**Kick-off: driverless semi-trailer tractor**

Hauliers on fixed motorway routes between depots can't find enough drivers. They want a two-axle tractor with no driver's place that pulls the trailers they already own. We plan 20 a year. It is a premium product, but tooling must pay for itself at that number. Ordinary truck workshops will service it, and they must reach the drive unit without a crane.

**Work**
- Combination 40 t; 10.5 t on the coupling; tractor at most 18 t gross.
- Cruise at 80 km/h, start on a dry 12% hill, cover 1,500 km between fills.
- Long climbs at 35 °C; rain, road salt and dirt on the sensors.

**Size**
- Length up to 7 m; height up to 4.0 m, flexible aerials not counted.
- Bodywork up to 2.55 m wide; sensors may reach 3.2 m.
- Turning circle up to 17 m between kerbs.

**Trailer**
- 2 inch kingpin to ISO 337, trailer floor at 1,100 mm.
- ISO 1726 room: 2,040 mm front swing about the kingpin; pitch 7° nose up and 6° nose down.
- Parked trailers stand up to 40 mm high or low.
- Pull at the kingpin 150 kN.
- Yard staff connect the lines (ISO 7638, ISO 12098, ISO 1728). Nobody may reach under the trailer to uncouple. The coupling lock follows UN R55.

**Safety**
- Front underrun protection to UN R93, lower edge at most 400 mm above the road, 160 kN on each side.
- Recovery pull of 85 kN at a towing point.
- 24 V supply. One electrical fault must leave steering and brakes working.
- People beside the truck, or working on it, must be able to stop it.
- People ahead must be able to see what it intends to do.

**Design reasoning**

**What the brief demands in numbers**

1. **Hill start.** 40,000 × 9.81 × (0.12 + 0.008) = 50 kN at the tyres. On a 475 mm radius that is 24 kN m at the axle. With about 11.5 t on the rear axle it needs a grip of 0.45, so a dry road.

2. **Diesel, because of range.** A battery for 1,500 km at 1.2 kWh/km holds 1,800 kWh. At 0.16 kWh/kg it weighs 11 t, more than the 7.5 t left for the whole empty tractor. A 690 l tank at an assumed 33 l/100 km gives 2,090 km.

**Getting at an engine with a computer room above it**

3. **The whole shell tilts forward 75°.** The computers, displays and sensors stand over and ahead of the engine. A fixed shell with side hatches would leave 70 mm between the rocker covers (z 1,470) and the floor tubes (z 1,540). The shell therefore turns on two 40 mm pins in bronze bushes, low behind the bumper.

4. **Two rams hold it at both ends.** The worst place is full tilt, where they pull on a lever of 349 mm. At 200 bar, 2 × 23 kN × 0.349 m = 16 kN m, against an estimated need of 12. Valves on the rams hold the shell if a hose fails. Both harnesses cross at the tilt axis, where they only twist.

5. **The underrun beam tips with the shell.** It is a 120 × 90 × 10 S355 tube with its lower edge at 390 mm when the coupling is fully loaded, bearing on the hinge legs at pin height. Twelve M16 bolts a side hold each hinge plate. At 160 kN, 312 mm below the middle of the group, the worst bolt carries about 63 kN. It slips into bearing, which is acceptable once, in a crash.

**Carrying and pulling the trailer**

6. **Bent channel rails, 270 × 80 × 8, S355.** The coupling stands 550 mm ahead of the rear axle. Bending is 103 × 3.25 × 0.55 / 3.8 = 48 kN m over two rails, or about 100 MPa at 244 cm³ each, bolt holes left out. A 2.5 g bump gives 250 MPa.

7. **The pull goes through eight M16 bolts.** They hold the saddle angles to the webs: 150 / 8 = 19 kN each in direct share, against about 22 kN of friction. The pull acts 194 mm above the bolts and tips the saddle about its rear edge. With no weight on the coupling that adds about 15 kN upward at the front bolts, 24 kN in all, so they would slip. Fitted bolts, or more of them, must be worked out before the joint is tested. The saddle plate rests on the rails' top flanges, so these bolts carry little of the weight.

8. **Air springs at the rear.** Leaf springs can't meet a trailer that is parked high or low. The axle's travel of 60 up and 120 down moves the coupling 51 mm down and 103 mm up (× 3,250 / 3,800). Four 30 kN springs give 120 kN for about 100.

9. **Air uncouples the trailer.** One cylinder draws the safety catch and another pulls the lock bar. The catch springs back into the shut bar by itself as the second lock.

**A closed body close to a pitching trailer**

10. **Soft wing crests.** The tyre's top can rise to 1,010 mm, so the wing over it must be high. A rigid crest would meet the trailer floor at under 3° nose up. The wing is notched and a 5 mm rubber crown is bonded over the notch; it touches at about 2° and gives way. The rigid parts clear to 8.0°.

11. **A fairing that ends early.** With a corner swung to the centre line, 6° of nose-down pitch needs 2,040 / cos 6° + 2,880 × tan 6° − 2,040 = 314 mm. The rigid top therefore ends 320 mm outside the trailer's swing, which costs some fuel. At 170 mm it would be struck at about 3.3°, and rigid scoops 83 mm outside at about 1.7°. No rubber strip carries the top's line on, as one of 168 mm would be struck from about 3°. The cheeks do reach 168 mm further: the swing draws back toward the sides, and they stand 404 mm outside it.

**Driving, cooling and steering**

12. **Driveline.** A 350 kW, 2,500 N m engine and a 12-speed gearbox drive a 2.7:1 axle. The propeller shaft is limited to 17 kN m, so each half shaft sees 17 × 2.7 / 2 = 23 kN m. At 56 mm diameter that is about 670 MPa in shear, so it must be hardened steel. Its ten M16 flange bolts on a 95 mm radius hold 10 × 22 kN × 0.095 m = 21 kN m by friction, so the flange may slip at that peak. The hill start needs only 12 on each side. This stays open: the flange needs dowels, or the propeller shaft a limit of 15 kN m. Top gear gives 90 km/h at 1,360 rpm.

13. **Air for the radiator.** An estimated 230 kW, warming the air by 35 K, needs 5.7 m³/s. A grille and two slots give about 0.46 m², or 12.4 m/s. A bulkhead with a sponge seal stops the fan drawing its own hot air.

14. **Steering.** The gear's 7 kN m on a 265 mm arm puts 26 kN on the drag link, and 7.3 kN m on the knuckle straight ahead. Turning the tyres at standstill needs about 7. At full left lock only about 4.7 remains, so the truck must roll while it steers there. The driving software must ensure that, or the gear must be stronger.

15. **Separate electrical feeds for steering and brakes.** Two battery branches each feed one winding of the steering motor and one brake controller. A reserve battery feeds the third controller. The load while driving is 230 A of the alternator's 300.

16. **Seeing, and being understood.** Pods on a cross beam look along both sides, and washers clean the lidars and all cameras but the two that look down at the kerb. Two LED displays face forward. Four stop buttons in series serve people beside the truck and under the raised shell.

**Making twenty a year**

- **Body panels:** ASA sheet, mostly 5 mm, 3 mm for the front wheel discs, 4 mm for the brow, bumper and fairing top, and 8 mm for the rear wheel covers, their sills and the louvres. Double-curved, creased and recessed ones are formed over simple tools, so each must release in one direction. Flat and single-curved ones are cut, and bent or draped hot. Press tools would never pay back.
- **Windows and light guides:** acrylic, formed or draped.
- **Wing crowns:** moulded rubber, with 5° of draft on the inner edge.
- **Frame, brackets, bulkhead:** laser-cut steel, bent or welded where needed, with sawn tube for ties and outriggers. Spring-pin and fit-bolt holes are reamed after welding, or in a jig on the rails. Decks, the floors of the computer bay and the rack are laser-cut aluminium.
- **Shell skeleton:** sawn and bent steel tube with laser-cut ribs.
- **Sensor pods:** PA12, printed, because each half combines a thin shell, bosses and sensor seats.
- **Pins, bushes, sleeves:** turned.
- **Bought:** engine, gearbox, axles, brakes, wheels, coupling, tanks, computers, sensors and lamps.

**Assembly and service**

1. Bolt brackets, crossmembers and control units to the rails.
2. Lift in the front axle, then the rear axle, from below.
3. Lower in the engine with its gearbox, then the radiator; connect the propeller shaft.
4. Add the coupling, decks, tanks and batteries. Most chassis looms and air lines run between the rails.
5. Fit rear wheels, wings and skirts.
6. Weld the skeleton aside, bore its hinge bosses in line, and fit floor, rack and rams. Crane it on and pin it.
7. Fit front wheels, displays, lamps, panels and pods.

For a rear wheel change the cover comes off, then the wing with its props: four bolts.

**Check against the brief**

| Target | Verdict |
|---|---|
| 20 a year, tooling | simple forming tools only; not costed |
| Drive unit without a crane | met: shell tilts 75° |
| Ordinary truck workshops | not shown: the shell swings up to about 4.6 m as it tilts; their headroom is to be checked |
| 40 t, 80 km/h | geared for 90 km/h; to be tested |
| 10.5 t on coupling, 18 t gross | 7.5 t estimated empty gives 18.0 t, no reserve; to be weighed; fuel for only 1,500 km would free about 160 kg |
| 12% start | torque suffices; grip to be tested |
| 1,500 km | 2,090 km estimated; to be tested |
| Climbs at 35 °C | to be tested |
| Rain, salt, dirt | sealed units and washers; to be tested |
| Length, height | met: 6,350 mm; 3,877 mm without aerials |
| Width | met: body 2,540 mm, sensors 2,900 mm |
| Turning circle | met: 2 × (3,800 / sin 31° + 91 scrub radius + 193 half tyre) = 15.3 m |
| Kingpin, floor height | met: 51.2 mm slot for the 50.8 mm neck; plate at 1,100 mm |
| Line connections | all four fitted, but 0.9 to 1.1 m in from the left side, and the model has no step; reach not shown, a step or a nearer post to be worked out |
| 2,040 mm swing | met with a level trailer, by 90 mm at the air cleaner |
| 7° nose up | met: rigid parts clear to 8.0°; the crowns' recovery is to be tested |
| 6° nose down | missed: filler cap at about 5.2°, fuel tank at 5.3°, deck ribs at 5.4°, skirts at 5.6°, bare rails at just under 6° |
| Trailers 40 mm high or low | met: 103 up, 51 down |
| 150 kN pull | not met yet: saddle bolts to be changed, then to be tested |
| Hands-off uncoupling, UN R55 | air release and second lock provided; approval to be tested |
| UN R93 | edge at 390 mm with a full coupling load; missed without a trailer, as 15 kN less on 600 N/mm of front springs lifts it to about 425 mm; strength to be tested |
| 85 kN tow | 21 kN on the worst of eight bolts in a level pull, about 22 kN of friction; a slanting pull to be calculated; to be tested |
| 24 V | met: alternator, batteries and control units are 24 V |
| One electrical fault | both computers share one power converter and one network switch; how the truck stops if either fails is to be worked out, then to be tested |
| Stopping by people nearby | four buttons; to be tested |
| Showing intent | to be tested |

Thin sheet leaves a tight gap at the brow, and that isn't settled. At 90 km/h the brow may use 14 of the 15.5 mm in front of the lenses. Sheet of 5 mm would use 14 × (4 / 5)³ = 7 mm, but isn't in the model yet. A rear wheel cover of 5 mm sheet might use 37 of its 50 mm to the tyre, and one that meets the tyre can tear off into traffic. Cover and sill are therefore 8 mm thick and stand 3 mm proud of the skirt: they use 37 × (5 / 8)³ = 9 mm. The tyre's bulge takes about 12, and 2° of roll about the V-link, 617 mm above the sill's foot, takes 22, which leaves 7. The 5 mm strip behind their joint has only 45 mm to the tyre; its foot is 512 mm below the V-link, so roll takes 18 there, which leaves 6. All these are estimates to measure on the first truck. Brow and wheel covers must prove their gaps at that speed before release, as a visor that rubs the lenses can blind the lidar and cameras.

**To be done next**

The model below doesn't have these two changes yet, and both hold up its release, as do the saddle bolts and the other points left open above.

1. Set the underrun beam and its radar 40 mm lower: 350 mm when loaded, about 385 mm without a trailer. A crash then pushes 40 mm below the pins and pulls at each latch with 160 × 40 / 1,920 = 3.3 kN, which its 24 × 40 mm bolt holds easily. But the radar would reach down to 266 mm, through the bumper's lower edge at 282 mm, so its place has to be worked out.
2. Lower the tops of the fuel tank, filler cap, skirts, deck and the rails under it until the trailer floor clears them at 6°, and pack the coupling up to keep its height. At the deck's front edge the floor comes down to 1,100 − 2,000 × tan 6° = 890 mm, the height of the bare rails. The deck's plate and its 20 mm ribs don't fit on top of them, so rails and deck have to be worked out together.

design.py (build123d, millimetres) builds the pieces and their assembly, and ends with product, the parts list, where each made piece names the folder of its shop programs. Its other words: bodies: what moves as one, the first standing still; joins: how the copies of a body hold; joints: a tree, each at 0 in the pose drawn; stops: copies that meet at the end of a range; loops: pins that close a linkage; couples: gears, screws, belts and cables; rolls: how it runs on the floor; springs: their two ends; cables: drawn only; order: each copy with the way it comes from, and how far; show: about six seconds of the product at work; along: threaded on before the wire is fixed; carries: the load of its use; yearly: how many are made in a year; spec: the ratings, loads, sizes and flows of such a product; drives: what moves each axis; tools: tool points with their payload; unit: two parts of one bought reducer or screw. Part 1 of 7:

FILE: design.py
"""Driverless semi-trailer tractor. x runs rearward from the front axle, the left side is -y.

Body panels and large units are drawn in vehicle coordinates, as a body shop does. A piece that exists
on both sides is drawn for the right (+y); its left twin is a turned copy or a mirrored piece.
"""
import contextlib
import functools
import math
from collections import defaultdict

from build123d import *


# ---------------------------------------------------------------- main sizes
WHEELBASE = 3800
HALF = 1250                         # half the body's width
FRONT_R, REAR_R = 497, 475          # 385/55 R22.5 and 315/60 R22.5
WALL = 5
SEAM = 4
SKIN = HALF - WALL                  # inner face of the side panels

# ---------------------------------------------------------------- shell: the panels' inner faces
ARCH_X0, ARCH_X1, BLADE_X0, BLADE_X1 = -970, 391, 720, 1208
TAPER_X, TAPER_R = -300, 6000       # ahead of here the sides draw in
EDGE_Y = 1080                       # crease between roof and shoulder; panels are parted along it
# x, height of the side's upper crease, of the roof's edge, of the roof's middle
ROOF_ROWS = [(-1120, 2595, 2745, 2828), (-970, 2722, 2874, 2958), (-700, 2940, 3104, 3185), (-400, 3172, 3345, 3415),
             (-130, 3365, 3527, 3585), (135, 3512, 3645, 3697), (391, 3617, 3710, 3768), (540, 3668, 3740, 3802)]
FAIRING_ROWS = [(300, 3585, 3680, 3735), (540, 3668, 3740, 3798), (790, 3738, 3793, 3856), (1010, 3783, 3822, 3891), (1260, 3818, 3846, 3920)]
ROOF_SLOPE, SHOULDER_R, CHEEK_R = 31.5, 50, 40
ROOF_SEAM = [(-970, 2622), (-700, 2838), (-402, 3059), (-103, 3256), (135, 3370), (391, 3436)]
FAIRING_SEAM = [(391, 3436), (720, 3484), (1208, 3544)]
WAIST_SEAM = [(-970, 1076), (-945, 1076), (391, 1640)]
# Waterlines of the front module: z, nose, first corner x and y, second corner x, corner radius
PLAN = (-1472, -1370, 972, -1140, 450)
BROW_ROWS = [(2060, -1474, -1372, 972, -1140, 430), (2200, -1466, -1366, 974, -1140, 425), (2320, -1452, -1353, 980, -1138, 405),
             (2430, -1428, -1329, 992, -1132, 370), (2530, -1388, -1290, 1010, -1114, 310), (2620, -1330, -1234, 1034, -1070, 240),
             (2710, -1250, -1154, 1056, -974, 150), (2800, -1142, -1043, 1066, -856, 90), (2900, -1022, -921, 1066, -734, 70), (3020, -878, -777, 1066, -588, 70)]
BROW_END = (-975, 2945)             # a point of its rear edge, under the roof
BROW_SLOPE, BROW_Z = 39.5, 2622     # the slanted seam under the brow, and its height at the arch
VISOR_Y, VISOR_ZS, VISOR_T = 300, (2275, 2440), 10
OPTIC_YS, OPTIC_Z = (-200, -100, 0, 100, 200), 2360
NOZZLE_YS, NOZZLE_Z, NOZZLE_SEAL = (-200, 0, 200), 2458, 1.5       # washer nozzles over the visor, each on a squeezed seal
PLATE_HOLDER_Z = 456
BUMPER_ROWS = [(255, -1424, -1328, 964, -1124, 410), (300, -1460, -1358, 970, -1134, 430), (360, -1490, -1382, 976, -1146, 450), (450, -1501, -1392, 978, -1152, 450),
               (520, -1497, -1388, 977, -1150, 450), (585, -1478, -1375, 973, -1142, 450), (650, -1468, -1366, 972, -1138, 450)]
LIP_PLAN = (-1412, -1318, 940, -1100, 400)
SILL_Z0, SILL_Z1, GREY_Z0, CHAMFER_Z, SKIRT_Z1 = 138, 278, 335, 807, 940
BUMPER_Z1, BAND_Z1 = 612, 1076
LAMP_Z0, LAMP_Z1, LAMP_X, LOOP_W, LOOP_T = 672, 968, -1117, 34, 8
INTAKE_H, INTAKE_X, HEADLAMP_X, BAR_SEAM_X = 46, -1290, -1245, -1375
VENT_Y, VENT_R = 625, 30            # the radiator's grille, between the upper intake and the upper display: half its width, its corners
VENT_SLOT, VENT_PITCH, VENT_COUNT = (140, 36, 5), (150, 45), (8, 6)       # its slots, across and upward
OPENING_R, TRIM_R, FLARE_R0, FLARE_R1, FLARE_H = 595, 665, 735, 895, 20
PART_X = 1072                       # where the shell parts from the skirts
CHAMFER_IN = 38
NOSE_WALL, STEP = 4, 11             # thinner where radars look through; the arch stands proud of the front module
LAP, BOND = 35, 0.15                # overlap of bonded panels, and the glue line on curved laps
LOUVRE_RIM = [(340, 1618), (664, 1762, 60), (664, 3398, 60), (340, 3343)]
LOUVRE_FLOOR = [(340, 1692), (630, 1800, 26), (630, 3336, 26), (340, 3270)]
LOUVRE_DEPTH, LOUVRE_T, SLAT_PITCH, SLAT_SLOPE, SLATS = 36, 8, 37, 17, 40
GRILLE_X0, GRILLE_X1, GRILLE_Z0, GRILLE_RIB_X = 398, 624, 1730, 486
FAIRING_SPLIT = [(395, 1600), (720, 1738)]      # the router's table is shorter than the fairing's side
DUCT = (493, 612, 2170, 2960)       # the opening behind the slats
TOP_X1, CHEEK_X1, TOP_LAP = 890, 1058, 50      # the top ends 320 outside the trailer's swing, for 6 degrees nose down; the swing draws back beside it, so the cheeks reach further
BEAM_X, BEAM_Z, BEAM_D, BEAM_ENTRY = -1060, 2672, 40, 600       # the beam that carries both pods and their cables
ANTENNA = (815, 1000)
PUCKS = [(280, -900), (280, 900), (300, 0)]

# ---------------------------------------------------------------- skirts and wings
SKIRT_SEAMS = (PART_X + 6, 1641, 2831, 3132)
FLAP_X0, FLAP_X1, FLAP_Z0, FINGER_Z = 2419, 2575, 777, 858
WING_Y0, WING_X1, WING_Z0, WING_SLOPE, WING_R = 600, 4625, 813, 1.35, 60
WING_ROWS = [(3080, 940), (3200, 940), (3320, 952), (3480, 1003), (3660, 1053), (3830, 1068), (4020, 1040), (4200, 962), (4380, 888), (4530, 866), (4680, 858)]
CROWN_XS, CROWN_Z, CROWN_R = (400, 1110), 120, 5        # the notch for the wing's soft crown, from the wing's lower front corner
CROWN_DRAFT = 5
CROWN_RIB, CROWN_RIB_YS, CROWN_PLAY = (6, 12), range(660, 1200, 100), 1       # width and height of the ribs under the crown, and their play in the notch
COVER_X1, COVER_T, TAIL_X1, TAIL_SILL_Z = 4347, 8, 4462, 310       # the wheel cover is thicker, as the wind draws it toward the tyre

DISC_R, DISC_WALL, DISC_RISE = 308, 3, 34
DISC_ARM = [(284, -112, 40), (284, 112, 40), (186, 136, 24), (136, 186, 24)]      # a quarter of the raised cross, at its foot

RAIL_X0, RAIL_X1, RAIL_Z0, RAIL_Z1, RAIL_T, FLANGE = -1150, 4650, 620, 890, 8, 80
WEB = 400                           # outer face of a rail's web
WEB_IN = WEB - RAIL_T
ROWS, TOP_ROW, PAIR = (690, 770), 826, 35       # bolt rows in the web; half the pitch of a bracket's bolts
CLEAR = {3: 3.4, 6: 6.6, 8: 9, 12: 13.5, 14: 15, 16: 17.5, 20: 22}
FITTED, SPRING_PIN = 21, 25         # reamed H7: for the shank of a DIN 609 M20 fit bolt, and for a spring pin
PLATE, BRACKET, BRACKET_R = 12, 10, 24
HEAVY, TOWER_T = 20, 16             # plates that are loaded beside their own plane
END_T = 8                           # tapped plates on the ends of 40 mm tubes
EDGE_BREAK = 0.25                   # by hand, on sheet too large for the tumbler
CROSS_XS, CROSS_TOP, CROSS_T = (1900, 2590, 4030, 4480), 862, 6
MOUNT_XS, MOUNT_Y, MOUNT_H, RADIATOR_X, FLANGE_Y = (-600, 380), 265, 50, -1100, 345
BLOCK_Y, SUMP_Z, SHALLOW_Z = 195, 425, 520      # the engine's half width; its sump is shallow over the axle
CORE_XS, CORE_Y, CORE_ZS, PLENUM_X, FAN_Z, FAN_R = (-1275, -1160), 390, (555, 1495), -1055, 1110, 357
CORE_STAY, CHARGE_PIPE = (-1215, 1440), (-868, 345, 1400)
HEADER = ((770, 1000), (310, 550), (1460, 1680))       # the expansion tank
TIE, LINK_TIE_X, HANGER_TIE_Z = 80, 3060, 385   # tubes across the frame at the V-link and under the gearbox
OUTRIGGER_XS, ARM_Z, POST_Y = (1440, 2139, 2832), 315, 1197
TIE_BOLT_YS = (255, 365)            # where the ties under the frame are bolted between the outriggers' gussets
SKIRT_STUD_ZS, SPACER_L = (380, 740), 51.8
STAY_XS, STAY_Z, PROP_YS, LAMP_Y, COVER_POST_Y, COVER_POST_Z = (3290, 4320), 730, (720, 1100), 920, 1202, 270
BOX_XS, SOCKET_X = (1060, 1620, 2330, 3840), 1165       # control units inside the rails; trailer sockets and air cleaner
CABLE_WAYS, WAY_Z, PORT_Y, PORT_REACH = (-120, 1785, 2470, 3710), 755, WEB_IN - 32, 82
FACE_Y, FACE_PITCH, FACE_ZS = WEB_IN - 80, 40, (700, 810)       # ports on the units' inner faces
DECK_X0, DECK_X1, DECK_RIBS, RIB_PITCH = 1250, 2060, 12, 68
REAR_DECK_XS, REAR_DECK_Y, TAIL_RIB_YS, CROSS_BOLT_Y = (3990, 4645), 310, (-270, -135, 0, 135, 270), 205
CROSS_PLATE_XS, CROSS_PLATE_BOLTS, DECK_CLAMP_XS = (2610, 2880), (2715, 2770, 2825), (4365, 4595)
DECK_BOLTS, PAN_XS, PAN_Z, PAN_BOLT_Z = (1300, 2025), (-470, 770), 250, 278
TAIL_XS, TAIL_T, TOW_EYE = (4380, 4610), 15, (4757, 632)       # the tail plates also share the last crossmember's bolts
PAN_L, PAN_BOLTS = 560, (-180, 180)             # one pan ahead of the front axle and one behind it
TANK_X0, TANK_X1, TANK_Y0, TANK_Y1, TANK_Z1 = 1220, 3030, 490, 1160, 922
CUSHION, LINER, TAKE_UP = 4, 3, 14              # rubber under the tank and under its straps; what the straps' nuts can still draw
AIR_TANK_X, AIR_TANK_DROP, AIR_TANK_D = 4596, 194, 216
TRAY_YS, UNIT_YS = (510, 1135), (600, 1000)
TRAY_UNITS = [("After-treatment", 1540), ("Battery", 1945), ("Battery", 2230), ("Urea tank", 2500), ("Battery", 2770)]
DRYER_X, TAIL_PIPE, TRAY_X0 = 2960, (60, -800), 1130
SILENCER_XS, SHIELD_GAP, SHIELD_WAY = (-395, 175), 36, (-760, 421)       # from the silencer's feet; its heat shield stands off its rear end
SHIELD_BOLTS = [(y, z) for y in (-600, -1040) for z in (80, 450)]
SOCKET_REACH, CLEANER_REACH = 150, 210          # both stand forward, at least 90 clear of the trailer's swing of 2040, ISO 1726
WAY_D, LAMP_BOLTS = 60, [(y, 738) for y in (-120, 120)]

# ---------------------------------------------------------------- shell tilt
PIVOT_X, PIVOT_Z, TILT = -1300, 450, 75
PIN_D, BOSS_D, BOSS_BORE, BOSS_L, BUSH_L, BUSH_FLANGE, HINGE_PLAY = 40, 70, 48, 128, 40, 4, 1
BOSS_Y0, HINGE_NOSE = WEB + HEAVY + HINGE_PLAY + BUSH_FLANGE, 48
LUG_Y = BOSS_Y0 + BOSS_L + BUSH_FLANGE + HINGE_PLAY
HORN_BOLTS = [(x, z) for x in (-1115, -1045, -965, -895) for z in (*ROWS, TOP_ROW)]
FRONT_TUBE_X, FRONT_TUBE_Z = -1150, 470
GUARD_W, GUARD_H, GUARD_WALL, GUARD_GAP, GUARD_END_Y = 90, 120, 10, 11, 1138       # UN R93: 120 high, its lower edge under 400
RAM_FOOT, RAM_HEAD = (-300, 1050), (-1203, 1001)
RAM_PAIR = 50                       # half the pitch of the two bolt columns that hold a ram's bracket by friction
SLEEVE_D, SLEEVE_FOOT, SLEEVE_L, EYE_W = 40, 25, 66, 40
EYE_OUT = SLEEVE_FOOT + 0.5 + EYE_W / 2         # from a sleeve's foot to the middle of its eye
RAM_Y = WEB + HEAVY + EYE_OUT
LEG_Y = RAM_Y + EYE_OUT
BEAM_Y, BEAM_Z0 = LEG_Y + HEAVY + 30, 1440      # the shell's main beams
LATCH_X, LATCH_Z0, LATCH_Z, LATCH_TRAVEL = 620, 1325, 1392, 30
LATCH_W, LATCH_H, LATCH_TIP = 24, 40, -20       # section of the slam bolt, and its tip from the tongue's middle
STOP_BOLTS, TOWER_STOP_Z, HEADER_BOLT_ZS = (-46, 46), 1030, (1160, 1220)       # the latch towers carry stop buttons and the expansion tank

# ---------------------------------------------------------------- axles and driveline
KINGPIN_Y, FRONT_FACE, REAR_FACE, RIM_T = 895, 1167, 852, 12
CASTER, INCLINATION = 3, 7                      # of the kingpins; the scrub radius is 91
STUD_CIRCLE, RIM_BORE = 335, 281                # ISO 4107: ten studs M22 x 1.5
SPINDLE = -200                                  # its root, from the wheel's mounting face
# Wheel bearings, inner then outer: bore, outside, and both faces from the mounting face. Each pair lies either side of its tyres' middle.
FRONT_BEARINGS, REAR_BEARINGS = ((80, 140, -176, -130), (65, 120, -31, 10)), ((100, 165, -95, -43), (90, 150, 65, 110))
END_PLAY, NUT_T, TAB_T, KEYWAY = 0.05, 14, 2, (8, 4)       # the inner nut sets the play; a keyed washer and a second nut lock it
HUB_NOSE, LID_T, SEAL_W, SEAL_H = 34, 12, 16, 10
ANCHOR_T, ANCHOR_R, FRONT_CALIPER = 32, 254, 40            # the flange that carries a caliper
CALIPER_BOLT_R, CALIPER_ANGLES = 232, (24, 36, 48)
CAP_BOLTS, CAP_R, CATCHES = (10, 95), 116, (3, 48)
HALF_SHAFT_D, HALF_SHAFT_ROOM = 56, 1           # the half shafts, and their room in the axle's tubes
SPRING_XS, SPRING_ZS, SPRING_Y, SEAT_Z, LEAVES, LEAF_W = (-930, 900), (490, 550), 358, 415, 78, 76      # the fixed eye, then the shackle's pin
BEAM_TOP, CLAMP_T, BUMP_STOP_H = 396, 25, 40
CLAMP_BOLTS = [(x, SPRING_Y + y) for x in (-70, 70) for y in (-50, 50)]       # close beside the leaves
DOWEL_D, DOWEL_H = 20, 12                       # head of a spring's centre bolt, which locates the axle
FORK_HALF, FORK_WALL_X, FORK_WALL_ZS = 76, 50, (500, 612)       # a spring's fork: half its cheek, and a wall either side of the eye
FRONT_DAMPER = (135, 505, RAM_FOOT[1])
DAMPER_SHUT, DAMPER_STROKE = 437, 200
GEAR_X, GEAR_Z, PITMAN = -780, 750, 265
GEAR_BOLTS = [(GEAR_X + x, z) for x in (-45, 10, 65) for z in (ROWS[0], TOP_ROW)]       # M20, in the left rail
PUMP_BOLTS = [(GEAR_X + x, z) for x in (-45, 75) for z in ROWS]                         # M16, in the right rail
BALL_D, TAPER_D, BALL_THREAD, BALL_REACH, ARM_T, ARM_R = 50, 32, 24, 36, 32, 34       # ball pins with a 1:10 taper
# Both balls of the drag link lie on a line through the spring's fixed eye, so spring travel does not steer.
PITMAN_BALL, STEER_BALL = Vector(GEAR_X, -490, GEAR_Z - PITMAN), Vector(0, -620, 470)
TIE_X, TIE_Y, TIE_Z = 240, 820, 335
LINK, ROD_X, ROD_Y, ROD_Z, V_Z, BUSH_W = 620, 3140, WEB + HEAVY + 42, 220, 755, 82
V_X, CLEVIS = WHEELBASE - LINK, HEAVY + BUSH_W + 2 + PLATE
BUMP, DROOP = 60, 120
BELLOWS_XS, BELLOWS_Y, BELLOWS_BOLT_Y, AXLE_BEAM_Z, PISTON_Z = (WHEELBASE - 400, WHEELBASE + 400), 360, 455, 350, 430
REAR_DAMPER = (3640, 320, 820)
DAMPER_PLATE_BOLTS = [(REAR_DAMPER[0] - 45, z) for z in ROWS]       # their heads stand ahead of the damper
CRANK_Z, FLYWHEEL_X, GEARBOX_X1 = 700, 620, 1480
SHAFT_A, SHAFT_B, YOKE, CUP = Vector(1600, 0, CRANK_Z), Vector(3300, 0, REAR_R), 80, 59
FINAL_DRIVE, GEAR_RATIO = 2.7, 6

# ---------------------------------------------------------------- fifth wheel
KING_X, COUPLING_Z, ROCK_Z, ROCK = 3250, 1100, 1020, 12
KING_D, THROAT = 50.8, 74       # ISO 337 kingpin: a collar of 73 to 35 deep, a neck of 50.8 to 70, a head of 71.5 to 84
SADDLE_T, SADDLE_XS, SADDLE_YS, PEDESTAL_Y = 15, (-250, -100, 100, 250), (270, 465), 370
JAW_Y, JAW_Z0, JAW_Z1, JAW_SWING = 95, COUPLING_Z - 68, COUPLING_Z - 38, 52      # the jaw lies between the kingpin's collar and its head
HORN_R, HOOK_R, JAW_EDGES, JAW_PIN = 165, 135, (185, 335), 40
JAW_HOOKS = [(0, JAW_Y + 55), (-205, JAW_Y + 65)]       # its spring's pins, on the jaw and on the plate
BAR_X, BAR_W, BAR_YS, BAR_Z, BAR_PULL, CORE_WALL = -85, 40, (-2, -92), (JAW_Z0 + JAW_Z1) / 2, 60, 235
CORE_X0, CORE_Z, BAR_REST = -240, 990, 55       # front and underside of the lock's housing; the bar's place on the open jaw's rim
CATCH_Y, CATCH_D, CATCH_DEPTH, CATCH_PULL, CATCH_L = -78, 16, 16, 18, 50        # the safety catch, and the length of its cylinder
RELEASE_D, RELEASE_YS = 48, (-225, -100)        # the cylinder that pulls the bar

# ---------------------------------------------------------------- shell skeleton and its load
PAD, PAD_T, GAP = 40, 12, 10                    # foam bonding pads between skeleton and panels
FRAMES = [(-900, 200, 2620), (-270, 1300, 3220), (360, 1540, 3560), (700, 200, 3660)]      # x, foot and head of each pair of posts
SURROUND_PAD_ZS, FOOT_PAD_X = (1330, 1570, 1080), 980      # pads that hold the surround over the wheel on the last three posts, and the tip of the fairing's foot
FLOOR_Z, SIDE_RAIL_Z, COOLER_Y, COOLER_Z = 1600, 2560, 1170, 2160
POST_IN, FRONT_POST_IN = SKIN - GAP - 60, 1144
STUB_ZS, BOW_ZS, LIP_BOW_Z = (700, 3590), (592, 820, 1076, 1380, 2150), 228
BLADE_STAY_Y, BLADE_STAY_ZS, RETURN_W, RETURN_R = SKIN - GAP - 20, range(1030, 3400, 470), 60, 10       # the blade's trailing edge is turned in and screwed to its stays
BULKHEAD_X, BULKHEAD_T, CORE_SEAL = -1288, 2, (25, 16)        # the wall round the radiator; width and free height of its seal
RISER, BULKHEAD_WAY_Z = (-1355, 40), 1535       # where the harnesses rise in the intake, and leave it
NOSE_TUBE_X, NOSE_FLOOR_BOLTS, NOSE_WAY = -1150, (-800, -280, 280, 800), (-1365, 0)
BOW, BOW_WALL, BOW_BOLT = 40, 3, 50
DISPLAY_BOLT_YS, LAMP_BOLT_YS, FOOT_T = (300, 700), (1040, 1090), 22       # where displays and headlamps are bolted to the bows
DISPLAY_HOLE = 10                               # ISO 273 coarse for M8, as a display's bolts stand up to 1400 apart
RIB_Y, RIB_T, RIB_LANDS = 800, 4, (-1330, -1130, -850, -590, -330, -70, 190, 480, 715)
LAND, ROOF_PAD = (130, 70), (120, 60)           # plates on the ribs' edges, and the pads that cover them
RACK_X, RACK_Y, RACK_Z, RACK_FEET = 45, 223, FLOOR_Z + 33, (-240, 240)      # 19 inch units, 446 wide
RACK_UNITS = [("Power converter", 1730), ("Computer", 1900), ("Computer", 2100), ("Network switch", 2250), ("Rack shelf", 2370)]
BOARD, BOARD_HOLES, BOARD_X = (160, 100), [(x, y) for x in (-75, 0, 75) for y in (-45, 45)], -90
BOARD_LEADS = {"supply": (-66, -40), "CAN": (-60, 40), "left stop": (-52, -40), "right stop": (-43, -40),
               "chassis stops": (-27, -40), "latches": (10, 40), "contactor": (60, 40), "brake": (14, -40), "tilt": (37, -40), "fans": (60, -40)}
LID_SCREWS = [(x, y) for x in (-102, 102) for y in (-45, 45)]
POD_Y, POD_SPLIT, POD_WALL = 1375, 2640, 5
# x, half width, bottom, top, corner radius
POD_ROWS = [(-1252, 24, 2620, 2670, 20), (-1225, 48, 2601, 2695, 40), (-1180, 63, 2591, 2712, 50), (-1120, 72, 2586, 2721, 50), (-1050, 74, 2585, 2722, 42), (-975, 68, 2587, 2716, 30)]
POD_BOLT_Y, POD_GRIP, POD_SCREWS = 1255, 56, [(-1188, POD_Y - 30), (-1030, POD_Y + 45)]
POD_FOOT, POD_SEAM_X = (-1168, -976, POD_SPLIT - 10, 2742, 45), -1046       # the plate at the arm's root; the seam of the rear cap
HATCH_Y, HATCH_ZS, HATCH_LAP = 600, (1640, 2800), 36
LIDAR_X, MARKER_Z, MARKER_XS = -1115, 476, (-676, 682, 3112)
SIDE_SENSOR_Z, LEAD_HOLE = FRONT_R + TRIM_R - 22, 8


# ================================================================ drawing helpers
X, Y, Z = Vector(1, 0, 0), Vector(0, 1, 0), Vector(0, 0, 1)
CUT, KEEP = Mode.SUBTRACT, Mode.INTERSECT
SIDES = (-1, 1)
FAR = 9000


def tan(degrees):
    return math.tan(math.radians(degrees))


def flat(v):
    return v.X, v.Y


def side_view(y=0):
    """Sketch plane with coordinates (x, z); it extrudes toward -y."""
    return Plane.XZ.offset(-y)


def end_view(x=0):
    """Sketch plane with coordinates (y, z); it extrudes toward +x."""
    return Plane.YZ.offset(x)


def top_view(z=0):
    return Plane.XY.offset(z)


def path(corners, closed=False):
    """Lines through corners (u, v), rounded where a corner is (u, v, radius)."""
    spots, runs = [Vector(*c[:2]) for c in corners], []
    for k, corner in enumerate(corners):
        here = spots[k]
        if len(corner) < 3 or not corner[2]:
            runs.append([here])
            continue
        back, on = (spots[k - 1] - here).normalized(), (spots[(k + 1) % len(spots)] - here).normalized()
        half = math.radians(back.get_angle(on)) / 2
        reach, rise = corner[2] / math.tan(half), corner[2] / math.sin(half) - corner[2]
        runs.append([here + back * reach, here + (back + on).normalized() * rise, here + on * reach])
    edges = []
    for k, run in enumerate(runs):
        if len(run) == 3:
            edges.append(Edge.make_three_point_arc(*run))
        if (closed or k + 1 < len(runs)) and (run[-1] - (start := runs[(k + 1) % len(runs)][0])).length > 1e-6:
            edges.append(Edge.make_line(run[-1], start))
    return edges


def outline(corners):
    face = Face(Wire(path(corners, closed=True)))
    return face if face.normal_at().Z > 0 else Face(Wire(path(corners[::-1], closed=True)))


def box_corners(u0, u1, v0, v1, r=0):
    return [(u0, v0, r), (u1, v0, r), (u1, v1, r), (u0, v1, r)]


def mirrored(corners):
    """A whole outline from its half at positive u."""
    return [*corners, *((-c[0], *c[1:]) for c in reversed(corners) if c[0])]


def prism(plane, shape, depth, both=False):
    face = plane * (outline(shape) if isinstance(shape, list) else shape)
    return Solid.extrude(face.translate(plane.z_dir * -depth), plane.z_dir * 2 * depth) if both else Solid.extrude(face, plane.z_dir * depth)


def pad(plane, shape, depth, mode=Mode.ADD, both=False):
    """Feature: a sketch extruded into the part that is being built."""
    with BuildSketch(plane) as sketch:
        add(outline(shape) if isinstance(shape, list) else shape)
    extrude(sketch.sketch, amount=depth, dir=plane.z_dir, both=both, mode=mode)


def block(xs, ys, zs, r=0, about=Z, mode=Mode.ADD):
    """Feature: a box between limits, its edges along one axis rounded."""
    xs, ys, zs = sorted(xs), sorted(ys), sorted(zs)
    plane, u, v, w = (top_view(zs[0]), xs, ys, zs) if about == Z else (end_view(xs[0]), ys, zs, xs) if about == X else (side_view(ys[1]), xs, zs, ys)
    pad(plane, box_corners(*u, *v, r), w[1] - w[0], mode)


def cylinder(a, b, d):
    a, b = Vector(a), Vector(b)
    return Solid.make_cylinder(d / 2, (b - a).length, Plane(a, z_dir=b - a))


def rod(a, b, d, mode=Mode.ADD):
    add(cylinder(a, b, d), mode=mode)


def holes(spots, way, d, depth, both=True):
    """Feature: holes at the spots, along way."""
    add([cylinder(Vector(s) - way * depth * both, Vector(s) + way * depth, d) for s in spots], mode=CUT)


def turned(corners, at=(0, 0, 0), way=Z, mode=Mode.ADD):
    """Feature: a section (radius, length) revolved about an axis."""
    add(Plane(at, z_dir=way) * Solid.revolve(Plane.XZ * outline(corners), 360, Axis.Z), mode=mode)


def strip(corners, t):
    """The section of bent sheet about a middle line; a corner's radius is its inside radius."""
    spots = [Vector(*c[:2]) for c in corners]
    normals = [Z.cross((b - a).normalized()) for a, b in zip(spots, spots[1:])]
    faces = []
    for side in SIDES:
        row = []
        for k, (spot, corner) in enumerate(zip(spots, corners)):
            before, after = normals[max(k - 1, 0)], normals[min(k, len(normals) - 1)]
            moved = spot + (before + after) * (side * t / 2 / (1 + before.dot(after)))
            inside = before.cross(after).Z * side > 0
            row.append((moved.X, moved.Y, corner[2] + t * (not inside) if len(corner) > 2 else 0))
        faces.append(row)
    return faces[0] + faces[1][::-1]


def grown(corners, d):
    """A closed, anticlockwise outline moved outward by d."""
    spots, out = [Vector(*c[:2]) for c in corners], []
    for k, corner in enumerate(corners):
        before, after = ((b - a).normalized().cross(Z) for a, b in ((spots[k - 1], spots[k]), (spots[k], spots[(k + 1) % len(spots)])))
        moved = spots[k] + (before + after) * (d / (1 + before.dot(after)))
        out.append((moved.X, moved.Y, corner[2] + math.copysign(1, before.cross(after).Z) * d if len(corner) > 2 else 0))
    return out


def circle_of(count, r, start=0):
    return [(r * math.cos(a), r * math.sin(a)) for a in (math.radians(start + 360 * k / count) for k in range(count))]


def other_hand(piece):
    with BuildPart() as p:
        add(piece)
        mirror(about=Plane.XZ, mode=Mode.REPLACE)
    return p.part


def dressed(blank):
    """A laser-cut blank with its square edges broken; bolt heads cover those of the small holes."""
    with BuildPart() as p:
        add(blank)
        normals = defaultdict(list)
        for face in p.faces():
            for edge in face.edges():
                if not edge.is_closed or edge.radius > CLEAR[20] / 2 + 1:
                    normals[edge].append(face.normal_at(edge @ 0.5))
        chamfer([edge for edge, pair in normals.items() if abs(pair[0].dot(pair[-1])) < 0.1], EDGE_BREAK)
    return p.part


def ease(v, start, end):
    t = min(max((v - start) / (end - start), 0), 1)
    return t * t * (3 - 2 * t)


def even(rows, count):
    """Rows at even steps of their first value, on curves that never overshoot: a loft through uneven sections bulges."""
    rates = [[(v - u) / (b[0] - a[0]) for u, v in zip(a, b)] for a, b in zip(rows, rows[1:])]
    slopes = [rates[0], *([2 * p * q / (p + q) if p * q > 0 else 0 for p, q in zip(a, b)] for a, b in zip(rates, rates[1:])), rates[-1]]
    out = []
    for s in (rows[0][0] + (rows[-1][0] - rows[0][0]) * i / (count - 1) for i in range(count)):
        k = max(i for i in range(len(rates)) if rows[i][0] <= s)
        h = rows[k + 1][0] - rows[k][0]
        t = (s - rows[k][0]) / h
        out.append([(1 + 2 * t) * (1 - t) ** 2 * a + t * (1 - t) ** 2 * h * p + t * t * (3 - 2 * t) * b + t * t * (t - 1) * h * q
                    for a, b, p, q in zip(rows[k], rows[k + 1], slopes[k], slopes[k + 1])])
    return out


def mould_face(sections):
    """The face of a forming tool, lofted through sections; each is a list of edges."""
    return Shell.make_loft([Wire(edges) for edges in sections])


def outer_sections(sections, across, outward, wall):
    """The sections of a sheet's free face. They are square to across; outward is the side of the sheet."""
    outer, middle = [], sections[0][len(sections[0]) // 2]
    sign = math.copysign(1, (middle % 0.5).cross(across).dot(outward))
    for k, edges in enumerate(sections):
        def lifted(i, t):
            normal = (edges[i] % t).cross(across) * sign
            step = sections[min(k + 1, len(sections) - 1)][i] @ t - sections[max(k - 1, 0)][i] @ t
            return edges[i] @ t + normal * wall * math.hypot(1, step.dot(normal) / step.dot(across))
        ends = [lifted(i, 0) for i in range(len(edges))] + [lifted(len(edges) - 1, 1)]
        outer.append([Edge.make_line(a, b) if e.geom_type == GeomType.LINE else
                      Edge.make_three_point_arc(a, lifted(i, 0.5), b) if e.geom_type == GeomType.CIRCLE else
                      Edge.make_spline([lifted(i, j / 60) for j in range(61)], parameters=list(range(61)))
                      for i, (e, a, b) in enumerate(zip(edges, ends, ends[1:]))])
    return outer


def draped(sections, across, outward, wall=WALL):
    """The sheet that lies on mould_face(sections)."""
    return Solid.make_loft([Wire([*edges, Edge.make_line(edges[-1] @ 1, outer[-1] @ 1), *outer[::-1], Edge.make_line(outer[0] @ 0, edges[0] @ 0)])
                            for edges, outer in zip(sections, outer_sections(sections, across, outward, wall))])


def rolled(plan, shape, t=WALL):
    """Upright sheet whose inner face follows the plan, cut square to itself where the solid shape ends."""
    faces = [f for e in plan for f in Face.extrude(e, Z * 4000).intersect(shape) or [] for f in f.faces()]
    way = math.copysign(t, faces[0].normal_at().dot(Vector(*flat(faces[0].center()))))
    return Solid.thicken(Shell(faces), way)


# ================================================================ the list of pieces
PIECES, SHAPES, BUILDING = {}, {}, []
S355, S235, ALUMINIUM = "structural steel S355", "mild steel S235", "aluminium 5052-H32"
GREY, BLACK, GLOSS, FRAME, IRON, ALLOY = "#b4bfc2 paint", "#1d1e1f paint", "#0b0b0c plastic", "#161718 paint", "#2c2e30 paint", "aluminium"


def enter(name, function, entry):
    @functools.cache
    @functools.wraps(function)
    def build():
        BUILDING.append(entry)
        shape = function()
        BUILDING.pop()
        return shape
    PIECES[name], SHAPES[name] = entry, build
    return build


def title(function):
    return function.__name__[5:].replace("_", " ").capitalize()


def made(material, finish, **words):
    return lambda f: enter(title(f), f, {"folder": f.__name__[5:], "material": material, "finish": finish, **words})


def bought(what, kg, finish=IRON, material="steel", name=None):
    return lambda f: enter(name or title(f), f, {"bought": what, "grams": round(1000 * kg), "finish": finish, "material": material})


def thread(start, way, d, length, male=False, pitch=None):
    """Lists a thread of the piece that is being built."""
    pitch = pitch or {6: 1, 8: 1.25, 12: 1.75, 14: 2, 16: 2, 20: 2.5}[d]
    BUILDING[-1].setdefault("threads", []).append({"male": male, "d": d, "pitch": pitch, "from": [*Vector(start)], "to": [*(Vector(start) + way * length)]})


def tapped(spots, way, d, depth):
    """Feature: tapped holes that go in along way."""
    holes(spots, way, d, depth, both=False)
    for spot in spots:
        thread(spot, way, d, depth)


def stud(start, way, d, length, pitch=None):
    rod(start, Vector(start) + way * length, d)
    thread(start, way, d, length, True, pitch)


# ================================================================ shell panels
TAPER = math.degrees(math.asin((TAPER_X - ARCH_X0) / TAPER_R))
FRONT_END = ARCH_X0 + 20            # the front module laps inside the arch


def side_y(x):
    return SKIN - TAPER_R + math.sqrt(TAPER_R ** 2 - min(x - TAPER_X, 0) ** 2)


def waterline(nose, x1, y1, x2, r, end=None, inset=0, step=STEP):
    """Corners of a level section round the nose, from the left side to the right."""
    end, apex = end or x2 + 420, (nose - 0.4 * x1) / 0.6
    on_side = lambda x: side_y(ARCH_X0) - step + (x - ARCH_X0) * tan(TAPER)
    half = [(x1, y1, r), (x2, on_side(x2), r), (end, on_side(end))]
    line = [*((x, -y, *c) for x, y, *c in half[::-1]), (apex, 0, 0.8 * math.hypot(x1 - apex, y1) * y1 / (x1 - apex)), *half]
    if not inset:
        return line
    both = strip([(*c[:2], c[2] - abs(inset)) if len(c) > 2 else c for c in line], 2 * abs(inset))
    return both[:len(line)] if inset > 0 else both[:len(line) - 1:-1]


def through(corners):
    """What lies inside a side-view outline, across the whole width."""
    return prism(side_view(), corners, 2 * HALF, both=True)


def brow_seam(x):
    return BROW_Z + (x - ARCH_X0) * tan(BROW_SLOPE)


def level_sections(rows):
    return [[top_view(z) * e for e in path(waterline(*row))] for z, *row in even(rows, 13)]


@functools.cache
def nozzle_seats():
    """Point and normal of the brow's outer face under each washer nozzle."""
    mould = mould_face(level_sections(BROW_ROWS))
    hits = [mould.find_intersection_points(Axis((-2000, y, NOZZLE_Z), X))[0] for y in NOZZLE_YS]
    return [(spot + out * NOSE_WALL, out) for spot, normal in hits for out in [normal * -math.copysign(1, normal.X)]]


@made("ASA", "#111112 paint")
def make_brow():
    """Its rear edge is square to the slanted seam, and lies inside the arch."""
    slope = Plane((ARCH_X0, 0, BROW_Z), x_dir=(1, 0, tan(BROW_SLOPE)), z_dir=(-tan(BROW_SLOPE), 0, 1))
    end = slope.to_local_coords(Vector(BROW_END[0], 0, BROW_END[1])).X
    with BuildPart() as p:
        add(draped(level_sections(BROW_ROWS), Z, -X, NOSE_WALL))
        add(prism(slope, box_corners(-900, end, -HALF, HALF), 400), mode=KEEP)
        holes([(BEAM_X, side * 1150, BEAM_Z) for side in SIDES], Y, BEAM_D + 4, 150)
        holes([(PLAN[0], y, OPTIC_Z) for y in OPTIC_YS], X, 44, 80)
        for spot, normal in nozzle_seats():
            holes([spot], normal, LEAD_HOLE, 12)
    return p.part


ON_BROW = Pos(X=-NOSE_WALL - 2 * BOND)


@made("acrylic", GLOSS)
def make_visor():
    """Tinted window over the brow's optics."""
    with BuildPart() as p:
        add(ON_BROW * draped(level_sections(BROW_ROWS), Z, -X, VISOR_T))
        block((-1600, -1300), (-VISOR_Y, VISOR_Y), VISOR_ZS, mode=KEEP)
    return p.part


def vent_panel(gap=0):
    """The grille's outline, from the lamp band up to the next bow."""
    return prism(end_view(-1600), mirrored([(VENT_Y + gap, BAND_Z1 - BOW / 2), (VENT_Y + gap, BOW_ZS[3] + gap, VENT_R + gap)]), 300)


@made("acrylic", GLOSS)
def make_mask():
    """Tinted window in front of the upper display; its lower edge is notched round the grille."""
    edge = [(-1600, BAND_Z1 + SEAM), (FRONT_END, BAND_Z1 + SEAM), (FRONT_END, brow_seam(FRONT_END) - 2 * SEAM), (-1600, brow_seam(-1600) - 2 * SEAM)]
    with BuildPart() as p:
        add(rolled(path(waterline(*PLAN)), through(edge) - vent_panel(SEAM)))
    return p.part


@made("ASA", "#111112 paint")
def make_lamp_band():
    """Frame round the lamp unit; its window widens above and below into the radiator intakes. Ahead of the core it rises into a grille"""
    z1 = LAMP_Z1 + 2
    window = [(-1700, BUMPER_Z1), (LAMP_X - 20, BUMPER_Z1), (LAMP_X + 2, BUMPER_Z1 + 28), (LAMP_X + 2, z1), (INTAKE_X + 30, z1), (INTAKE_X - 40, z1 + INTAKE_H), (-1700, z1 + INTAKE_H)]
    with BuildPart() as shape:
        add(through(box_corners(-1600, FRONT_END, BUMPER_Z1 + SEAM, BAND_Z1)) - through(window))
        add(vent_panel())
        with BuildSketch(end_view(-1600)), Locations((0, (BOW_ZS[2] + BOW_ZS[3]) / 2)), GridLocations(*VENT_PITCH, *VENT_COUNT):
            RectangleRounded(*VENT_SLOT)
        extrude(amount=300, mode=CUT)
    with BuildPart() as p:
        add(rolled(path(waterline(*PLAN)), shape.part))
    return p.part


RECESS_ZS = (BUMPER_Z1 + SEAM, LAMP_Z0 - SEAM)


@made("ASA", "#3a3d42 paint")
def make_lamp_recess():
    """Floor of the recess that carries the lower intake on under the headlamp; bonded behind the band."""
    return rolled(path(waterline(*PLAN, inset=WALL + BOND)), prism(side_view(HALF), box_corners(HEADLAMP_X, LAMP_X + 60, *RECESS_ZS), HALF))


def light_guide(x0, x1, side=None):
    with BuildPart() as p:
        add(lamp_face(through(box_corners(x0, x1, LAMP_Z0, LAMP_Z0 + LOOP_W)), side))
    return p.part


@made("acrylic", "white plastic")
def make_light_bar():
    """Opal light guide: the middle of the top and of the bottom of the position lamp's loop."""
    return light_guide(-1700, BAR_SEAM_X - 0.5)


@made("acrylic", "white plastic")
def make_light_corner():
    return light_guide(BAR_SEAM_X + 0.5, HEADLAMP_X - 3, 1)


@made("ASA", BLACK)
def make_bumper():
    with BuildPart() as p:
        add(draped(level_sections(BUMPER_ROWS), Z, -X, NOSE_WALL))
        add(through(box_corners(-1600, FRONT_END, SILL_Z1 + SEAM, BUMPER_Z1)), mode=KEEP)
    return p.part


@made("ASA", BLACK)
def make_lip():
    with BuildPart() as p:
        add(rolled(path(waterline(*LIP_PLAN, end=-500, step=0)), through(box_corners(-1600, -OPENING_R, SILL_Z0, SILL_Z1))))
    return p.part


def roof_sections(rows=ROOF_ROWS):
    return [[Edge.make_three_point_arc((x, -EDGE_Y - 40, low), (x, 0, top), (x, EDGE_Y + 40, low))]
            for x, _, edge, top in even(rows, 11) for low in [top - (top - edge) * ((EDGE_Y + 40) / EDGE_Y) ** 2]]


@made("ASA", GREY)
def make_roof():
    """Its ends are square to its slope: it laps over the brow and over the fairing."""
    up = Vector(-tan(ROOF_SLOPE), 1) * 400
    front, rear = (Vector(x, edge) for x, _, edge, _ in ROOF_ROWS if x in (ARCH_X0, ARCH_X1))
    with BuildPart() as p:
        add(draped(roof_sections(), X, Z))
        add(prism(side_view(), [(v.X, v.Y) for v in (front - up, rear - up, rear + up, front + up)], EDGE_Y - 1, both=True), mode=KEEP)
        holes([(x, y, 3720) for x, y in PUCKS], Z, 12, 100)
    return p.part


def shoulder_sections(rows, r):
    """Side, chamfer and a little of the roof beyond its edge."""
    return [[end_view(x) * e for e in path([(y, 2400), (y, crease, r), (EDGE_Y - 30, edge + 30 * (edge - crease) / (y - EDGE_Y))])]
            for x, crease, edge, _ in even(rows, 11) for y in [side_y(x)]]


def smooth_seam(spots, lift):
    """A spline through the spots of a seam, raised by lift."""
    return Edge.make_spline([Vector(x, z + lift) for x, z in spots])


def beside_seam(spots, lift, corners):
    """A side-view face: the seam, closed through the corners."""
    seam = smooth_seam(spots, lift)
    return Face(Wire([seam, *path([flat(seam @ 1), *corners, flat(seam @ 0)])]))


def shoulder_trim():
    return beside_seam(ROOF_SEAM, SEAM / 2, [(ARCH_X1, 4000), (ARCH_X0, 4000)])


def cheek_trim():
    x0 = ARCH_X1 + SEAM
    return beside_seam([(x0, FAIRING_SEAM[0][1]), *FAIRING_SEAM[1:]], SEAM, [(BLADE_X1, 4000), (x0, 4000)])


@made("ASA", GREY)
def make_shoulder_right():
    with BuildPart() as p:
        add(draped(shoulder_sections(ROOF_ROWS, SHOULDER_R), X, Y + Z))
        add(prism(side_view(HALF + 20), shoulder_trim(), HALF + 20 - EDGE_Y - 1), mode=KEEP)
    return p.part


@made("ASA", BLACK)
def make_cheek_right():
    with BuildPart() as p:
        add(draped(shoulder_sections(FAIRING_ROWS, CHEEK_R), X, Y + Z))
        add(prism(side_view(HALF + 20), cheek_trim(), HALF + 20 - EDGE_Y - 1), mode=KEEP)
        block((ARCH_X1, CHEEK_X1), (0, HALF + 20), (3000, 4000), mode=KEEP)
    return p.part


def fairing_sections():
    return roof_sections(FAIRING_ROWS)


@made("ASA", BLACK)
def make_fairing_top():
    with BuildPart() as p:
        add(draped(fairing_sections(), X, Z, NOSE_WALL))
        block((ARCH_X1 - TOP_LAP, TOP_X1), (1 - EDGE_Y, EDGE_Y - 1), (3600, 4000), mode=KEEP)
        holes([(ANTENNA[0], side * ANTENNA[1], 3810) for side in SIDES], Z, 17, 100)
    return p.part

def seam_bead(sections, xs, wall):
    """Fills the seam along the roof's edge, and bonds the panels on both sides of it."""
    with BuildPart() as p:
        add(draped(sections, X, Z, wall))
        block(xs, (EDGE_Y - 1, EDGE_Y + 1), (2600, 4000), mode=KEEP)
    return p.part


@bought("polyurethane adhesive sealant, grey, bead 2 x 5 x 1600", 0.02, GREY, "rubber")
def make_roof_bead():
    return seam_bead(roof_sections(), (ARCH_X0 + 2, ARCH_X1 - 2), WALL)


@bought("polyurethane adhesive sealant, black, bead 2 x 4 x 500", 0.005, BLACK, "rubber")
def make_fairing_bead():
    return seam_bead(fairing_sections(), (ARCH_X1 + SEAM, TOP_X1), NOSE_WALL)


@made("ASA", GREY)
def make_arch_side_right():
    bend = TAPER_R * tan(TAPER / 2 + 0.5)
    plan = path([(TAPER_X - bend - 600, SKIN - 600 * tan(TAPER + 1)), (TAPER_X - bend, SKIN, TAPER_R), (ARCH_X1 + 50, SKIN)])
    shape = beside_seam(ROOF_SEAM, -SEAM / 2, [(x, z + SEAM) for x, z in WAIST_SEAM[::-1]])
    with BuildPart() as p:
        add(rolled(plan, prism(side_view(HALF + 20), shape, 200)))
    return p.part


def flank_y(x, z):
    """The side round the front wheel: it flares out to a flat band, which dies away toward the sill."""
    r = math.hypot(x, max(z - FRONT_R, 0))
    out = min(max((FLARE_R1 - r) / (FLARE_R1 - FLARE_R0), 0), 1)
    return side_y(x) + FLARE_H * ease(z, MARKER_Z + 70, 980) * ease(out, 0, 1)


@functools.cache
def flank_mould(facet_lift=0):
    back, z0, z1 = SKIN - 150, 180, 1716
    with BuildPart() as p:
        rings = []
        for x in range(-1040, 1141, 52):
            spots = [Vector(x, flank_y(x, z), z) for z in range(z0, z1 + 1, 48)]
            corners = [spots[-1], Vector(x, back, z1), Vector(x, back, z0), spots[0]]
            rings.append(Wire([Edge.make_spline(spots, parameters=list(range(len(spots)))), *(Edge.make_line(a, b) for a, b in zip(corners, corners[1:]))]))
        add(Solid.make_loft(rings))
        a, b, c = Vector(PART_X, SKIN, CHAMFER_Z), Vector(PART_X, SKIN - CHAMFER_IN + 3, SKIRT_Z1), Vector(PART_X - 131, SKIN, SKIRT_Z1)
        facet = Plane(a, x_dir=c - a, z_dir=(c - a).cross(b - a) * -1)      # the start of the skirt's chamfer
        add(Pos(Y=facet_lift) * prism(facet, box_corners(-120, 230, -150, 30), 70 * math.copysign(1, facet.z_dir.Y)), mode=CUT)
    return p.part


def horseshoe(r, z0):
    """Corners of the wheel opening, from front to rear."""
    return [(-r, z0), (-r, FRONT_R + r, r - 1), (r, FRONT_R + r, r - 1), (r, z0)]


def diagonal(gap):
    """The slanted edge between the grey surround and the black fairing, from the top down."""
    return [(ARCH_X1 + gap, 1442 + gap * 1.4, 110 - gap), (PART_X - 131 + gap, SKIRT_Z1 + gap * 1.4)]


def surround_trim(rear):
    """The surround is higher than the router's table is wide, so it is butted together over the wheel"""
    edge = [(ARCH_X0, GREY_Z0), *WAIST_SEAM, *diagonal(0), (PART_X, SKIRT_Z1), (PART_X, GREY_Z0), *horseshoe(TRIM_R, GREY_Z0)[::-1]]
    return (outline(edge) & outline(box_corners(*((BOND, 2000) if rear else (-2000, -BOND)), 0, 2000))).face()


def arch_trim_outline():
    z0, z1, r = SILL_Z1 + 2, GREY_Z0 + LAP, TRIM_R + LAP
    return outline([(ARCH_X0, z0), *horseshoe(OPENING_R, z0)[:3], (OPENING_R, SILL_Z1 - LAP), (PART_X - 14, SILL_Z1 - LAP), (PART_X - 4, z1),
                    (r, z1, 10), *horseshoe(r, z1)[2:0:-1], (-r, z1, 10), (ARCH_X0, z1)])


@functools.cache
def surround(rear):
    with BuildPart() as p:
        add(Pos(Y=WALL) * flank_mould(0.1 * WALL))      # a slanted wall is thicker, seen along y
        add(prism(side_view(HALF + 50), surround_trim(rear), 150), mode=KEEP)
        add(flank_mould(), mode=CUT)
        holes([(MARKER_XS[rear], SKIN, MARKER_Z)], Y, LEAD_HOLE, 40)
    return p.part


@made("ASA", GREY)
def make_front_surround_right():
    return surround(False)


@made("ASA", GREY)
def make_rear_surround_right():
    return surround(True)


@made("ASA", BLACK)
def make_arch_trim_right():
    """Black edge of the wheel opening, formed on the surround's tool and bonded behind it."""
    with BuildPart() as p:
        add(Pos(Y=-BOND) * flank_mould())
        add(prism(side_view(HALF + 50), arch_trim_outline(), 150), mode=KEEP)
        add(Pos(Y=-BOND - WALL) * flank_mould(), mode=CUT)
        holes([(0, SKIN, SIDE_SENSOR_Z), *((x, SKIN, MARKER_Z) for x in MARKER_XS[:2])], Y, LEAD_HOLE, 40)
    return p.part


@bought("EPDM arch seal 18 x 5, 2400 long, self-adhesive, notched for the side sensor, right", 0.25, "black rubber", "rubber")
def make_arch_seal_right():
    band = outline([*horseshoe(TRIM_R - 2, GREY_Z0), *horseshoe(TRIM_R - 20, GREY_Z0)[::-1]]) - outline(box_corners(-70, 70, 0, SIDE_SENSOR_Z + 14))
    with BuildPart() as p:
        add(Pos(Y=WALL) * flank_mould())
        add(prism(side_view(HALF + 50), band.face(), 150), mode=KEEP)
        add(flank_mould(), mode=CUT)
    return p.part


@bought("EPDM arch seal 18 x 5, 2400 long, self-adhesive, notched for the side sensor, left", 0.25, "black rubber", "rubber")
def make_arch_seal_left():
    return other_hand(make_arch_seal_right())


def blade_edge(gap):
    """The joint between fairing side and blade, from the top down."""
    return [(BLADE_X0 + gap, FAIRING_SEAM[1][1]), (BLADE_X0 + gap, 1352 + gap * 2, 90), (1088 + gap * 3, 987)]


def fairing_side_mould(lift=0):
    """With lift, the panel's outer face."""
    y = SKIN + lift
    rim, floor = (Pos(X=-0.22 * lift) * side_view(at).location * outline(grown(c, -0.25 * lift)) for c, at in ((LOUVRE_RIM, y), (LOUVRE_FLOOR, y - LOUVRE_DEPTH)))
    with BuildPart() as p:
        block((ARCH_X1 - 40, BLADE_X0 + 40), (SKIN - 200, y), (1560, 3540))
        loft([rim, floor], ruled=True, mode=CUT)
    return p.part


def fairing_side_trim():
    return (outline([*FAIRING_SPLIT, FAIRING_SEAM[1], (FAIRING_SPLIT[0][0], FAIRING_SEAM[0][1])]) - outline(box_corners(*DUCT, 12))).face()


@made("ASA", BLACK)
def make_fairing_side_right():
    with BuildPart() as p:
        add(fairing_side_mould(WALL))
        add(prism(side_view(HALF + 20), fairing_side_trim(), 100), mode=KEEP)
        add(fairing_side_mould(), mode=CUT)
    return p.part


def flat_panel(shape, y=SKIN, t=WALL):
    """Flat sheet on the right side, its inner face at y; the left copy is only shifted."""
    with BuildPart() as p:
        pad(side_view(y + t), shape, t)
    return p.part


@made("ASA", BLACK)
def make_louvre():
    rise = (GRILLE_X1 - GRILLE_X0) * tan(SLAT_SLOPE)
    top = GRILLE_Z0 + SLATS * SLAT_PITCH + 20
    with BuildPart() as p:
        with BuildSketch(side_view(LOUVRE_T)):
            add(outline([(GRILLE_X0, GRILLE_Z0), (GRILLE_X1, GRILLE_Z0 + rise + 8, 20), (GRILLE_X1, top + rise, 20), (GRILLE_X0, top)]))
            for xs in ((GRILLE_X0 + 9, GRILLE_RIB_X - 4), (GRILLE_RIB_X + 4, GRILLE_X1 - 9)):
                slot = outline([(x, z + (x - GRILLE_X0) * tan(SLAT_SLOPE), 3) for x, z in ((xs[0], 0), (xs[1], 0), (xs[1], 22), (xs[0], 22))])
                with Locations([(0, GRILLE_Z0 + 21 + k * SLAT_PITCH) for k in range(SLATS)]):
                    add(slot, mode=CUT)
        extrude(amount=LOUVRE_T)
    return p.part


@made("ASA", BLACK)
def make_fairing_foot():
    return flat_panel([*((x, z - 2 * BOND) for x, z in FAIRING_SPLIT), *blade_edge(0)[1:], (diagonal(SEAM)[1][0] - 45, 987), diagonal(SEAM)[0]], 0)


@made("ASA", BLACK)
def make_blade_right():
    """Its trailing edge is turned in. The slots let it grow with heat under its screws"""
    x, y, top = BLADE_X1 - WALL / 2, SKIN + WALL / 2, FAIRING_SEAM[2][1] - 2
    with BuildPart() as p:
        pad(top_view(), strip([(BLADE_X0, y), (x, y, RETURN_R), (x, HALF - RETURN_W)], WALL), top)
        pad(side_view(HALF), [*blade_edge(SEAM), (BLADE_X1, 987), (BLADE_X1, top), (BLADE_X1 - RETURN_R - 2 * WALL, top)], RETURN_W, KEEP)
        with BuildSketch(end_view(x)), Locations([(BLADE_STAY_Y, z) for z in BLADE_STAY_ZS]):
            SlotOverall(22, 11, rotation=90)
        extrude(amount=WALL, both=True, mode=CUT)
    return p.part


@made("ASA", BLACK)
def make_shell_sill():
    return flat_panel(box_corners(OPENING_R, PART_X - 24, SILL_Z0, SILL_Z1), 0)


# ================================================================ skirts, wings and wheel covers
def skirt_mould():
    """A flat side with a chamfer along the top, which runs out near the rear end."""
    a, b, c = Vector(2808, SKIN, CHAMFER_Z), Vector(2616, SKIN - CHAMFER_IN, SKIRT_Z1), Vector(2808, SKIN, SKIRT_Z1)
    chamfer_cut = prism(end_view(PART_X - 100), [(SKIN, CHAMFER_Z), (SKIN, 2 * SKIRT_Z1 - CHAMFER_Z), (SKIN - 2 * CHAMFER_IN, 2 * SKIRT_Z1 - CHAMFER_Z)], 1900)
    normal = (b - a).cross(c - a)
    with BuildPart() as p:
        block((PART_X - 40, SKIRT_SEAMS[2] + 40), (SKIN - 150, SKIN), (GREY_Z0 - 40, SKIRT_Z1 + 40))
        add(chamfer_cut.split(Plane(a, z_dir=normal * math.copysign(1, normal.Y))), mode=CUT)
    return p.part


def skirt_panel(shape):
    with BuildPart() as p:
        add(Pos(Y=WALL) * skirt_mould())
        add(prism(side_view(HALF + 20), shape, 100), mode=KEEP)
        add(skirt_mould(), mode=CUT)
    return p.part


def long_skirt_trim(flap):
    x0, x1 = SKIRT_SEAMS[1] + SEAM / 2, SKIRT_SEAMS[2]
    finger = [(FLAP_X1, FINGER_Z + 26), (FLAP_X1 + 18, FINGER_Z, 16), (FLAP_X1, FINGER_Z - 26)]
    notch = [(FLAP_X1, SKIRT_Z1), *finger, (FLAP_X1, FLAP_Z0, 18), (FLAP_X0, FLAP_Z0, 18), (FLAP_X0, SKIRT_Z1)] if flap else []
    return outline([(x0, GREY_Z0), (2478, GREY_Z0, 150), (x1, 536, 110), (x1, SKIRT_Z1), *notch, (x0, SKIRT_Z1)])


def flap_trim():
    return outline([(FLAP_X0 + 3, SKIRT_Z1), (FLAP_X0 + 3, FLAP_Z0 + 3, 15), (FLAP_X1 - 3, FLAP_Z0 + 3, 15), (FLAP_X1 - 3, SKIRT_Z1)])


@made("ASA", GREY)
def make_short_skirt_right():
    return skirt_panel(box_corners(SKIRT_SEAMS[0], SKIRT_SEAMS[1] - SEAM / 2, GREY_Z0, SKIRT_Z1))


@made("ASA", GREY)
def make_long_skirt_right():
    return skirt_panel(long_skirt_trim(False))


@made("ASA", GREY)
def make_long_skirt_left():
    return other_hand(skirt_panel(long_skirt_trim(True)))


@made("ASA", GREY)
def make_flap():
    """Service flap, bonded to the backing like the other skirts and without a hinge, as the urea filler is reached from above"""
    return other_hand(skirt_panel(flap_trim()))
